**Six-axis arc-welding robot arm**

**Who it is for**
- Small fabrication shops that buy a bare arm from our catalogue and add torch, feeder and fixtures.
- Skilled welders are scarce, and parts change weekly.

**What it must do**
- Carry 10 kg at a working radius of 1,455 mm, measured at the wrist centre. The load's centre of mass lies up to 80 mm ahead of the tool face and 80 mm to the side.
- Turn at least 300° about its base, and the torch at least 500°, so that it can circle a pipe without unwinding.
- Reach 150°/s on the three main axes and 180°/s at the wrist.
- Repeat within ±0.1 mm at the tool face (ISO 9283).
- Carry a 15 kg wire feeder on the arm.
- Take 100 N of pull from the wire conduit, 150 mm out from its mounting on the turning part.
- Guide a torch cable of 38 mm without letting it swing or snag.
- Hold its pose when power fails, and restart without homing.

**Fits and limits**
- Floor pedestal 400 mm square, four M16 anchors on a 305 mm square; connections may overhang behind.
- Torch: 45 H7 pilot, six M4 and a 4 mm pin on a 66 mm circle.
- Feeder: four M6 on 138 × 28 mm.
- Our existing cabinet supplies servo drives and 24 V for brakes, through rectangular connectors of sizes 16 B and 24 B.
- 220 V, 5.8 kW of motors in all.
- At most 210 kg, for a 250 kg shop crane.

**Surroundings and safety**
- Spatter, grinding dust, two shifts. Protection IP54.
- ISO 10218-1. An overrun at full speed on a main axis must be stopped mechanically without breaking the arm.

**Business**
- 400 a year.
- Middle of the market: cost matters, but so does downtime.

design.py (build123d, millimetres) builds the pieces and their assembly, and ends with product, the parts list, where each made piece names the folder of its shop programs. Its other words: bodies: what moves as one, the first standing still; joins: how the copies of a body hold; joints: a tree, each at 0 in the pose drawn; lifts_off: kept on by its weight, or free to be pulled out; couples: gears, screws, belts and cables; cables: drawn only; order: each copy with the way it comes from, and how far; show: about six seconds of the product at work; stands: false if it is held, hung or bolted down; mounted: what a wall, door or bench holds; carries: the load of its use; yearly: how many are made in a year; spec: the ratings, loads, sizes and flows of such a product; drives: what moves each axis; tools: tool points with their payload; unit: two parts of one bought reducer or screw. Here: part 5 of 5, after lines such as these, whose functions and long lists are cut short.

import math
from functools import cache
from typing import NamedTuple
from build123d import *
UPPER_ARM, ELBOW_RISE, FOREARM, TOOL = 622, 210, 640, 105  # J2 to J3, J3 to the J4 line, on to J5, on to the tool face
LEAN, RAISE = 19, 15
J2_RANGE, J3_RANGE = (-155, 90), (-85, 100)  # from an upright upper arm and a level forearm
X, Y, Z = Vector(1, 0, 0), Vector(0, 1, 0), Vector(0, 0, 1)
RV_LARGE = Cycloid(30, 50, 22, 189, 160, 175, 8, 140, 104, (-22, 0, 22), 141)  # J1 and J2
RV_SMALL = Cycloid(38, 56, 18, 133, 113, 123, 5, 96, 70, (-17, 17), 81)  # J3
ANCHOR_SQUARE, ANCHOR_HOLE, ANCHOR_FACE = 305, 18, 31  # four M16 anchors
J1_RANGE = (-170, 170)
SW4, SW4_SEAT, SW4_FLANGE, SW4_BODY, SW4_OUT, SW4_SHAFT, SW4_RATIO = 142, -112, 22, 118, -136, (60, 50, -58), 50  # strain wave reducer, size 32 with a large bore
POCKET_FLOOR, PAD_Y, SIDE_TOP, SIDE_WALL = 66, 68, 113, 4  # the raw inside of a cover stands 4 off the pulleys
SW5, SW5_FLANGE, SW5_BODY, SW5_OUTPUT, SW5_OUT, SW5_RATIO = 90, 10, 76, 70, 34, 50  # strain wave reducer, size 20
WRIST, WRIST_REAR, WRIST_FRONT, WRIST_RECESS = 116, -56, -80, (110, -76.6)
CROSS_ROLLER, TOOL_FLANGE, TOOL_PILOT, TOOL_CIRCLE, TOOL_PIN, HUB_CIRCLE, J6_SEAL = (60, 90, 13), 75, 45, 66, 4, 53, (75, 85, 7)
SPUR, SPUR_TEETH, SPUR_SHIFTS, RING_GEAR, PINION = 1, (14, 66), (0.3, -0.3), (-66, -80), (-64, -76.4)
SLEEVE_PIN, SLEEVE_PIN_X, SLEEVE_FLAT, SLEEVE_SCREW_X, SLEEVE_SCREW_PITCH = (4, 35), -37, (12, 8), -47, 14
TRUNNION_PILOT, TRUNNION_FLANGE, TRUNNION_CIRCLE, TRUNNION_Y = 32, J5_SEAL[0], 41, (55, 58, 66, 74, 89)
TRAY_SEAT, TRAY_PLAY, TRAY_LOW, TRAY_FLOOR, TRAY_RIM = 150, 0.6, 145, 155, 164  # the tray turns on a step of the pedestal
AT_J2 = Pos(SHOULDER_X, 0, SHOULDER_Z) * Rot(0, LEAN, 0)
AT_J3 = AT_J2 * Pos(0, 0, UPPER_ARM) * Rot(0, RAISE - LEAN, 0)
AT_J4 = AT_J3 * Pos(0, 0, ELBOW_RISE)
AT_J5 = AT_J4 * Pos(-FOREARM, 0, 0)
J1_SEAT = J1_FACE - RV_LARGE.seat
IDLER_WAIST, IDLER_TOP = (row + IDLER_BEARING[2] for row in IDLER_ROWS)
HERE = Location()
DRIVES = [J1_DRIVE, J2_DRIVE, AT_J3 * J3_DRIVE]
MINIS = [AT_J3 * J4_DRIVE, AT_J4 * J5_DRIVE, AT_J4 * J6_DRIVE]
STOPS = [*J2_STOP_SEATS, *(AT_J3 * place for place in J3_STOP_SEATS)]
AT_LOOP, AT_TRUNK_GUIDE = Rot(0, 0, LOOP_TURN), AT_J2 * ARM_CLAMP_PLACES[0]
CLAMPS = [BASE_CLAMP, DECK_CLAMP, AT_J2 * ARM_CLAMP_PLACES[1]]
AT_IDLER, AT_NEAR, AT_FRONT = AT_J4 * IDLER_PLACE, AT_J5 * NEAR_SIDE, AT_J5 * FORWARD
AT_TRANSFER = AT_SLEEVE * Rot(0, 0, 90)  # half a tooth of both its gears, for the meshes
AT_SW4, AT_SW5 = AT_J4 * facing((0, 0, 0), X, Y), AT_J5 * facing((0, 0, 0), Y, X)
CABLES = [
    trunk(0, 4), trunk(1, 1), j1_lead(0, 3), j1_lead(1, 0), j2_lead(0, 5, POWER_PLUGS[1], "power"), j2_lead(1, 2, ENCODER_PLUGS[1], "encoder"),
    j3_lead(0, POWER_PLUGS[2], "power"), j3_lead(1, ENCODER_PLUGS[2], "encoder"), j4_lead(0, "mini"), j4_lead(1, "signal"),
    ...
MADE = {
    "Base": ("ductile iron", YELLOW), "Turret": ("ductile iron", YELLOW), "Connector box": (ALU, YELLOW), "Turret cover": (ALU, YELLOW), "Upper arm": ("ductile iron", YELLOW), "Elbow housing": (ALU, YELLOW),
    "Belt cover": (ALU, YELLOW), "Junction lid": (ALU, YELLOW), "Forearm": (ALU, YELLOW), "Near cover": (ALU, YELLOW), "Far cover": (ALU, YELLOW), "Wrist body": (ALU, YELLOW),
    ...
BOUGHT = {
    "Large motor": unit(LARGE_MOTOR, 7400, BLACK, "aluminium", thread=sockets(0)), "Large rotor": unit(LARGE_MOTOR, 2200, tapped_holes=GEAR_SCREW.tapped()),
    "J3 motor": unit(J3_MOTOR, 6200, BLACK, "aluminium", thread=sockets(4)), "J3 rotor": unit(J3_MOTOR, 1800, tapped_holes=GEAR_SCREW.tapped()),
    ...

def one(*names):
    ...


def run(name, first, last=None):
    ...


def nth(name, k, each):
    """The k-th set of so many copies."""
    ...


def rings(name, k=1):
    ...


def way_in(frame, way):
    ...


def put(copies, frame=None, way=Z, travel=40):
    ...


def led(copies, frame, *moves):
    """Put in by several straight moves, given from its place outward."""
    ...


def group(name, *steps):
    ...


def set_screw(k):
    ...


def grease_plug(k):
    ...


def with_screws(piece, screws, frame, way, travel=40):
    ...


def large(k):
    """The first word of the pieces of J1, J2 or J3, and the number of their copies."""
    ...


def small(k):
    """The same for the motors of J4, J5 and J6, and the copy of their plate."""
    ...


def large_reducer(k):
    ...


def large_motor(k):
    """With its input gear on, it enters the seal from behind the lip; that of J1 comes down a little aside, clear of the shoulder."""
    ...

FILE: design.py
def small_drive(k, pulley, screw):
    """A wrist motor on its sliding plate."""
    (size, n, plate), at = small(k), MINIS[k - 1]
    return [group(f"J{k + 3} motor", put(plate), *with_screws([f"{size} motor-{n}", f"{size} rotor-{n}"], nth("Small motor screw", k, 4), at, -Z), put(f"{size} motor key-{n}", at, X, 15), put(pulley, at, Z, 30), set_screw(screw)),
            put(f"@J{k + 3} motor", at, Z, 140), put(nth("Washer", k, 3), at), put(nth("Slide screw", k, 3), at), put([f"Small plug-{k}", f"Signal plug-{k}"], at, -Z, 8 if k == 1 else 75)]


def motor_plugs(k):
    return [put(f"Power plug-{k}", DRIVES[k - 1], X, 12), put(f"Encoder plug-{k}", DRIVES[k - 1], X, 12)]


def belt(name):  # an endless belt is looped over its pulleys, and the slide is then drawn back
    return {"put": one(name), "in_place": "wound"}


def buffers(*copies):
    return [step for k in copies for step in with_screws(f"Stop buffer-{k}", nth("Buffer screw", k, 2), STOPS[k - 1], Z)]


def clamp_parts(k):
    """Liner, clamp and screws of the k-th clamp; the first is the base's."""
    return [*([f"Clamp liner-{k - 1}", f"Cable clamp-{k - 1}"] if k > 1 else one("Base liner", "Base clamp")), *nth("Clamp screw", k, 2)]


def clamped(k):
    lining, strap, *screws = clamp_parts(k)
    return [put(lining, CLAMPS[k - 1]), *with_screws(strap, screws, CLAMPS[k - 1], Z, 45)]


ORDER = [
    put("Base-1"), *clamped(1), put("Stop pin-1", HERE, Z, 45), put("Stop screw-1", HERE, X, 25), put("Hose fitting-1", HERE, -Z, 140), led("Hose fitting-2", HERE, -Y * 15, X * 60), grease_plug(4),
    *with_screws("Connector box-1", run("Box screw", 1, 4), HERE, X), *with_screws("Cable entry-1", run("Entry screw", 1, 4), HERE, X, 80), *with_screws("Earth lug-2", "Bond screw-1", HERE, X, 80),
    *with_screws("Battery board-1", run("Board screw", 1, 4), HERE, X, 80),
    group("panel", put("Connector plate-1"), *with_screws("Type plate-1", run("Plate rivet", 1, 4), HERE, X), *with_screws(one("Encoder connector", "Encoder insert"), run("Connector screw", 1, 4), HERE, X),
          *with_screws(one("Power connector", "Power insert"), run("Connector screw", 5, 8), HERE, X), *with_screws("Battery holder-1", run("Holder screw", 1, 2), HERE, X, 70),
          *with_screws("Earth lug-1", "Earth screw-1", HERE, -X), put([*run("Port plug", 1, 2), "Large port plug-1"], HERE, X)),
    *with_screws("@panel", run("Panel screw", 1, 4), HERE, X, 80),
    group("loop carrier", put("Loop tray-1"), put("Loop guide-1", HERE, -Z), put(run("Loop guide screw", 1, 2), HERE, -Z)), put("@loop carrier", HERE, Z, 150),
    group("turret", put("Turret-1"), *large_reducer(1), *with_screws(one("Large P-clip", "P-clip"), run("Clip screw", 1, 2), HERE, -Z, 60)),
    put("@turret", HERE, Z, 60), put(run("Output screw", 1, 9), HERE, -Z, 140),
    *large_motor(1), *large_reducer(2), *large_motor(2), *clamped(2), *buffers(1, 2), *with_screws("Side plate-1", run("Side plate screw", 1, 4), HERE, -Y),
    group("turret cover", put("Turret cover-1"), put(run("Cable gland", 1, 2), HERE, Y), put("Large grommet-1", HERE, Z)),
    led("@turret cover", HERE, Z * 25, (X + Y) * 170), put(run("Turret cover screw", 1, 3), HERE, Z, 95), *motor_plugs(1), *motor_plugs(2),
    *with_screws("Upper arm-1", run("Output screw", 10, 18), HERE, Y, 60), grease_plug(5), *with_screws("Trunk guide-1", run("Trunk guide screw", 1, 2), AT_TRUNK_GUIDE, Z, 45), *clamped(3),
    group("elbow", put("Elbow housing-1"), *large_reducer(3), *large_motor(3), *motor_plugs(3), *buffers(3, 4), put(one("Grommet", "Small grommet"), HERE, -Y), put(run("Blanking plug", 1, 3), AT_J3, X, 12),
          group("J4 reducer", put(one("J4 reducer case", "J4 reducer output", "J4 wave generator")), put("J4 shaft-1", AT_J4, -X), put(run("J4 output screw", 1, 12), AT_J4, -X, 150),
                put("Guide tube-1", AT_J4, X, 120), put("Tube screw-1", AT_J4, Z), led("Shaft liner-1", AT_J4, X * 20, Z * 40)),
          *with_screws("@J4 reducer", run("J4 case screw", 1, 12), AT_J4, X, 210), put(rings("J4"), AT_J4, -X), put("J4 seal-1", AT_J4, -X),
          put("Hollow pulley-1", AT_J4, X), set_screw(5), set_screw(6), *small_drive(1, "Pulley 28-1", 1), belt("J4 belt"),
          group("belt cover", put("Belt cover-1"), put("Guide bush-1", AT_J4, X), put("Tube seal-1", AT_J4, -X)), *with_screws("@belt cover", run("Belt cover screw", 1, 6), AT_J4, X),
          put("Web grommet-1", HERE, Y, 100), *with_screws("Plug block-1", run("Block screw", 1, 2), HERE, Y, 60),
          group("lid", put("Junction lid-1"), put(run("Cable gland", 3, 4), HERE, Y)), *with_screws("@lid", run("Lid screw", 1, 4), HERE, Y)),
    put("@elbow", HERE, -Y, 70), put(run("Output screw", 19, 24), HERE, Y, 60), grease_plug(6),
    # the bare forearm goes on first: its screws are driven straight down the empty fork
    *with_screws("Forearm-1", run("Forearm screw", 1, 7), AT_J4, -X),
    group("wrist", put("Wrist body-1"), put("Wrist tube-1", AT_FRONT),
          group("transfer", put("Transfer sleeve-1"), put(rings("Small", 1), AT_FRONT, -Z), put(rings("Small", 2), AT_FRONT), put("Transfer shaft-1", AT_FRONT, Z, 70), put("Gear shim-1", AT_FRONT, -Z),
                put("Gear key-1", AT_TRANSFER, X, 15), put("Mitre gear-1", AT_FRONT, -Z), set_screw(7)),
          put("@transfer", AT_FRONT, Z, 90), put("Sleeve pin-1", HERE, -Y),
          group("J6 output", put("J6 seat-1"), put(rings("J6"), AT_FRONT), put("Gear hub-1", AT_FRONT, -Z), put("Tube seal-2", AT_FRONT, -Z), *with_screws("Tool flange-1", run("Flange screw", 1, 6), AT_FRONT, Z)),
          put("@J6 output", AT_FRONT), group("J6 cap", put("J6 cap-1"), put("J6 seal-1", AT_FRONT)), *with_screws("@J6 cap", run("J6 cap screw", 1, 4), AT_FRONT, Z),
          put(run("Sleeve screw", 1, 2), AT_J5, -Z, 20), grease_plug(7), grease_plug(8)),
    put("@wrist", AT_FRONT, Z, 130), *with_screws(one("J5 reducer case", "J5 reducer output", "J5 wave generator"), run("J5 case screw", 1, 12), HERE, Y, 70), put(run("J5 output screw", 1, 6), HERE, -Y, 140),
    group("trunnion", put("Trunnion-1"), put(rings("Input", 1), AT_NEAR, -Z), put(rings("Input", 2), AT_NEAR),
          group("input shaft", put("Input shaft-1"), put("Gear key-2", AT_NEAR, X, 15), put("Mitre gear-2", AT_NEAR, -Z), set_screw(8), put("Gear shim-2", AT_NEAR, Z, 50)), put("@input shaft", AT_NEAR, -Z, 60)),
    *with_screws("@trunnion", run("Trunnion screw", 1, 3), AT_NEAR, Z, 60), put(rings("Trunnion"), AT_NEAR),
    group("bearing cap", put("Bearing cap-1"), put("J5 seal-1", AT_NEAR, -Z)), *with_screws("@bearing cap", run("Bearing cap screw", 1, 4), AT_NEAR, Z, 50),
    led("Pulley key-1", AT_NEAR, X * 8, Z * 30), put("Input pulley-1", AT_NEAR), led("Set screw-9", AT_NEAR, Y * 42, Z * 30), led("J5 input key-1", AT_SW5, X * 8, Z * 30), put("Pulley 32-1", HERE, Y), set_screw(2),
    group("idler", put("Idler pulley-1"), put(rings("Idler", 1), AT_IDLER, -Z), put(rings("Idler", 2), AT_IDLER), put("Idler seat-1", AT_IDLER, -Z), *with_screws("Large washer-1", "Idler screw-1", AT_IDLER, Z)),
    put("@idler", AT_IDLER), *with_screws(run("Washer", 10, 12), run("Slide screw", 10, 12), AT_IDLER, Z),
    *small_drive(2, "Pulley 20-1", 3), *small_drive(3, "Pulley 15-1", 4), belt("J5 belt"), belt("J6 first belt"), belt("J6 second belt"), put("Inspection plug-1", AT_J4, Z, 20),
    *with_screws("Near cover-1", run("Cover screw", 1, 10), HERE, -Y), *with_screws("Far cover-1", run("Cover screw", 11, 20), HERE, Y)]


def large_fixed(k):
    size, n = large(k)
    return [f"{size} motor-{n}", f"{size} reducer case-{n}", f"{size} case O-ring-{n}", *nth(f"{size} case screw", n, 16), *nth("Motor screw", k, 4), *(f"{name}-{k}" for name in ("Motor seal", "Grease plug", "Power plug", "Encoder plug"))]


def small_fixed(k):
    size, n, plate = small(k)
    return [f"{size} motor-{n}", plate, *nth("Small motor screw", k, 4), *nth("Washer", k, 3), *nth("Slide screw", k, 3), f"Small plug-{k}", f"Signal plug-{k}"]


BODIES = {
    "base": one("Base"),
    "loop": [*one("Loop tray", "Loop guide"), *run("Loop guide screw", 1, 2)],
    "turret": [*one("Turret", "Turret cover", "Side plate", "Large grommet", "Large P-clip", "P-clip"), *large_fixed(1), *large_fixed(2), *clamp_parts(2), *run("Clip screw", 1, 2), *run("Stop buffer", 1, 2), *run("Buffer screw", 1, 4),
               *run("Side plate screw", 1, 4), *run("Turret cover screw", 1, 3), *run("Cable gland", 1, 2)],
    "upper arm": [*one("Upper arm", "J3 reducer output", "J3 output O-ring"), "Large reducer output-2", "Large output O-ring-2", *run("Output screw", 10, 24), *run("Grease plug", 5, 6), *clamp_parts(3),
                  "Trunk guide-1", *run("Trunk guide screw", 1, 2)],
    "elbow": [*one("Elbow housing", "Belt cover", "Guide bush", "Tube seal", "Junction lid", "Plug block", "J4 reducer case", "J4 outer ring", "J4 seal", "J4 belt", "Grommet", "Small grommet", "Web grommet"), *large_fixed(3), *small_fixed(1),
              *run("Stop buffer", 3, 4), *run("Buffer screw", 5, 8), *run("Blanking plug", 1, 3), *run("Cable gland", 3, 4), *run("J4 case screw", 1, 12), *run("Belt cover screw", 1, 6), *run("Lid screw", 1, 4), *run("Block screw", 1, 2)],
    "forearm": [*one("Forearm", "Near cover", "Far cover", "Inspection plug", "J4 shaft", "Shaft liner", "Guide tube", "Tube screw", "J4 reducer output", "J4 inner ring", "J5 reducer case", "Bearing cap", "J5 seal", "Trunnion outer ring", "Idler seat", "Idler screw",
                     "J5 belt", "J6 first belt", "J6 second belt"), *small_fixed(2), *small_fixed(3), *run("Idler inner ring", 1, 2), *run("Washer", 10, 12), "Large washer-1", *run("Slide screw", 10, 12), *run("J4 output screw", 1, 12),
                *run("Forearm screw", 1, 7), *run("Cover screw", 1, 20), *run("J5 case screw", 1, 12), *run("Bearing cap screw", 1, 4)],
    "wrist": [*one("Wrist body", "Wrist tube", "J6 seat", "J6 cap", "J6 seal", "J6 outer ring", "J5 reducer output", "Trunnion", "Trunnion inner ring", "Transfer sleeve", "Sleeve pin"), *run("Small outer ring", 1, 2),
              *run("Input outer ring", 1, 2), *run("Sleeve screw", 1, 2), *run("Grease plug", 7, 8), *run("J5 output screw", 1, 6), *run("Trunnion screw", 1, 3), *run("J6 cap screw", 1, 4)],
    "flange": [*one("Tool flange", "Gear hub", "J6 inner ring"), "Tube seal-2", *run("Flange screw", 1, 6)],

    "J1 rotor": one("Large rotor", "Large input gear", "Gear screw", "Seal washer"), "J2 rotor": ["Large rotor-2", "Large input gear-2", "Gear screw-2", "Seal washer-2"], "J3 rotor": [*one("J3 rotor", "J3 input gear"), "Gear screw-3", "Seal washer-3"],
    "J4 input": [*one("J4 wave generator", "Hollow pulley"), *run("Set screw", 5, 6)], "J4 rotor": one("J4 rotor", "J4 motor key", "Pulley 28", "Set screw"),
    "J5 input": [*one("J5 wave generator", "J5 input key", "Pulley 32"), "Set screw-2"], "J5 rotor": [*one("Small rotor", "Small motor key", "Pulley 20"), "Set screw-3"],
    "J6 transfer": [*one("Transfer shaft", "Mitre gear", "Gear key", "Gear shim"), *run("Small inner ring", 1, 2), "Set screw-7"],
    "J6 input": [*one("Input shaft", "Input pulley", "Pulley key"), "Mitre gear-2", "Gear key-2", "Gear shim-2", *run("Input inner ring", 1, 2), *run("Set screw", 8, 9)],
    "J6 idler": ["Idler pulley-1", *run("Idler outer ring", 1, 2)], "J6 rotor": ["Small rotor-2", "Small motor key-2", "Pulley 15-1", "Set screw-4"]}


def hinge(name, on, moves, frame, way=Z, at=0, limits=None):
    return {"name": name, "type": "hinge", "on": on, "moves": moves, "at": list((frame * Pos(way * at)).position), "axis": way_in(frame, way), **({"range": limits} if limits else {})}


def spins(name, on, frame, at=0):
    return hinge(name, on, name, frame, Z, at)


def drive(joint, motor, rotor, rated, peak, speed, **more):
    return {"joint": joint, "by": [motor, rotor], "rated": rated, "peak": peak, "speed": speed, "brake": True, **more}


def pose(angles, seconds, **more):
    return {"move": {f"J{k}": angle for k, angle in enumerate(angles, 1)}, "seconds": seconds, **more}


SEAM = [(8, -47, 5, -3, -85, 187), (17, -44, 1, 10, -81, 155), (23, -32, -15, 22, -68, 123), (23, -17, -32, 27, -51, 84), (13, -6, -42, 8, -37, 19),
        (-1, -11, -37, -23, -44, -61), (-5, -26, -22, -25, -61, -108), (-1, -40, -5, -16, -77, -141), (8, -47, 5, -3, -85, -173)]
FOLD = RAISE - LEAN
PRESSED = {"Connector plate-1": [*run("Port plug", 1, 2), "Large port plug-1", *run("Plate rivet", 1, 4)], "Turret-1": run("Motor seal", 1, 2), "Turret cover-1": ["Large grommet-1"],
           "Elbow housing-1": ["Motor seal-3", *one("J4 seal", "Grommet", "Small grommet", "Web grommet")], "Belt cover-1": ["Guide bush-1"], "Guide bush-1": ["Tube seal-1"], "J4 shaft-1": one("J4 inner ring", "Shaft liner"),
           "Bearing cap-1": ["J5 seal-1"], "Wrist body-1": one("Wrist tube", "Sleeve pin"), "Trunnion-1": ["Trunnion inner ring-1", *run("Input outer ring", 1, 2)], "Transfer sleeve-1": run("Small outer ring", 1, 2),
           "Gear hub-1": ["Tube seal-2"], "J6 cap-1": ["J6 seal-1"]}
product = {
    "name": "Six-axis hollow-wrist arc welding robot",
    "yearly": 400,
    "pieces": {**{name: {"folder": name.lower().replace(" ", "_"), "material": material, "finish": finish} for name, (material, finish) in MADE.items()}, **BOUGHT},
    "bodies": BODIES,
    "joins": [*([copy, host, "press"] for host, copies in PRESSED.items() for copy in copies), *([copy, "Idler pulley-1", "glue"] for copy in run("Idler outer ring", 1, 2)), ["J4 outer ring-1", "Elbow housing-1", "glue"]],
    # the ranges are the controller's; the stop pin of J1 and the buffers of J2 and J3 stand one to two degrees past both ends
    "joints": [
        hinge("J1", "base", "turret", HERE, Z, J1_SEAT, list(J1_RANGE)), hinge("J2", "turret", "upper arm", AT_J2, Y, RV_LARGE.seat + 10, [end - LEAN for end in J2_RANGE]),
        hinge("J3", "upper arm", "elbow", AT_J3, Y, RV_SMALL.seat + 10, [end - FOLD for end in J3_RANGE]), hinge("J4", "elbow", "forearm", AT_J4, X, SW4_SEAT, [-190, 190]),
        hinge("J5", "forearm", "wrist", AT_J5, Y, 0, [-130, 105]), hinge("J6", "wrist", "flange", AT_FRONT, Z, -WRIST_FRONT + 6, [-360, 360]),
        {**hinge("loop", "base", "loop", HERE, Z, TRAY_LOW + 4, [end / 2 for end in J1_RANGE]), "lifts_off": True},
        spins("J1 rotor", "turret", DRIVES[0]), spins("J2 rotor", "turret", DRIVES[1]), spins("J3 rotor", "elbow", DRIVES[2]),
        spins("J4 input", "elbow", AT_SW4, SW4_SEAT), spins("J4 rotor", "elbow", MINIS[0]), spins("J5 input", "forearm", AT_SW5, PAD_Y), spins("J5 rotor", "forearm", MINIS[1]),
        spins("J6 transfer", "wrist", AT_TRANSFER, -SLEEVE_SCREW_X), spins("J6 input", "wrist", AT_NEAR, TRUNNION_Y[3]), spins("J6 idler", "forearm", AT_IDLER, IDLER_WAIST), spins("J6 rotor", "forearm", MINIS[2])],
    # J5 also turns the J6 belts, one to one at the input pulley, and the controller makes up for it; here they follow J6 alone
    "couples": [
        {"follows": "loop", "drive": "J1", "ratio": 0.5, "cable": True},
        {"follows": "J1 rotor", "drive": "J1", "ratio": RV_LARGE.ratio, "between": ["Large input gear-1", "Large reducer output-1"], "unit": True},
        {"follows": "J2 rotor", "drive": "J2", "ratio": RV_LARGE.ratio, "between": ["Large input gear-2", "Large reducer output-2"], "unit": True},
        {"follows": "J3 rotor", "drive": "J3", "ratio": -RV_SMALL.ratio, "between": one("J3 input gear", "J3 reducer output"), "unit": True},
        {"follows": "J4 input", "drive": "J4", "ratio": SW4_RATIO, "between": one("J4 wave generator", "J4 reducer output"), "unit": True},
        {"follows": "J4 rotor", "drive": "J4 input", "between": one("Pulley 28", "Hollow pulley"), "belt": "J4 belt-1"},
        {"follows": "J5 input", "drive": "J5", "ratio": SW5_RATIO, "between": one("J5 wave generator", "J5 reducer output"), "unit": True},
        {"follows": "J5 rotor", "drive": "J5 input", "between": one("Pulley 20", "Pulley 32"), "belt": "J5 belt-1"},
        {"follows": "J6 transfer", "drive": "J6", "ratio": -SPUR_TEETH[1] / SPUR_TEETH[0], "between": one("Transfer shaft", "Gear hub")},
        {"follows": "J6 input", "drive": "J6 transfer", "ratio": -1, "between": ["Mitre gear-2", "Mitre gear-1"]},
        {"follows": "J6 idler", "drive": "J6 input", "between": one("Idler pulley", "Input pulley"), "belt": "J6 second belt-1"},
        {"follows": "J6 rotor", "drive": "J6 idler", "between": one("Pulley 15", "Idler pulley"), "belt": "J6 first belt-1"}],
    # rated: the lesser of the reducer's rating and the motor's torque through its gearing (cycloidal 80%; J4 80% after 1 N m of drag at the reducer's input; J5 70%; J6 85%)
    "drives": [drive("J1", "Large motor-1", "Large rotor-1", 720, 1960, 169), drive("J2", "Large motor-2", "Large rotor-2", 720, 1960, 169), drive("J3", "J3 motor-1", "J3 rotor-1", 245, 612, 169),
               drive("J4", "J4 motor-1", "J4 rotor-1", 43, 92, 301), drive("J5", "Small motor-1", "Small rotor-1", 33, 73, 220), drive("J6", "Small motor-2", "Small rotor-2", 14, 30, 743, **{"with": "J5"})],
    "tools": [{"on": "Tool flange-1", "at": list((AT_FRONT * Pos(0, 0, TOOL)).position), "payload_kg": 10}],
    # Supply, all from the cabinet, whose breakers and drives protect the leads, by the two connectors on the base:
    #   six servo drives, 220 V three-phase: J1 and J2 9.5 A (28 A peak, two contacts a phase), J3 5 A (15 A peak), J4 2.6 A (7.8 A peak), J5 and J6 1.6 A (4.8 A peak), by 24 contacts of the power connector;
    #   24 V, 3.5 A for the six brakes, each switched by its drive's brake output, by 12 more, and on in the motors' leads;
    #   earth, from the power connector's frame to one lug on the box, which is bolted bare to the base, one on the plate, and a core to each motor's frame;
    #   5 V, 1.2 A and one serial pair for each of the six encoders, to its drive's feedback input, by 24 contacts of the encoder connector;
    #   3.6 V, 0.3 mA from the cell, by the fuse and diode of the battery board, keeps the encoders' turn count.
    # J1 and J2 have leads of their own (1.5 mm2). The two trunks, made for torsion and sheathed against spatter, feed the plug block on the elbow, and that J3 (1.5 mm2) and J4 to J6 (0.5 mm2).
    # The stop buttons are on pendant and cabinet: their two channels take the torque off the drives and the 24 V off the brakes.
    "cables": CABLES,
    "order": ORDER,
    "show": [pose((8, -40, 8, -3, -85, 187), 1.2), *(pose(angles, 0.4, steady=True) for angles in SEAM), pose((8, -38, 10, -3, -85, -173), 0.3), pose((0, 0, 0, 0, 0, 0), 1.2)],
    "carries": [{"on": ["Tool flange-1"], "newtons": 100}, {"on": ["Elbow housing-1"], "newtons": 150}],  # torch and wire feeder
    "stands": False, "mounted": ["Base-1"],
    # IP54 is still to be tested for motors, plugs, connector box, elbow, forearm and wrist: a lip seal shuts each running gap, and flange sealant each machined joint.
    # Drum, column and upper arm miss it: they are open ducts that hold nothing electrical but sheathed cables, and the buyer must say whether they may stay open
    "spec": {"grams": 170000, "volts": 220, "watts": 5800, "ip": 54, "mates": [["Base-1", f"holes {ANCHOR_SQUARE}"], ["Tool flange-1", f"PCD {TOOL_CIRCLE}"]]}}
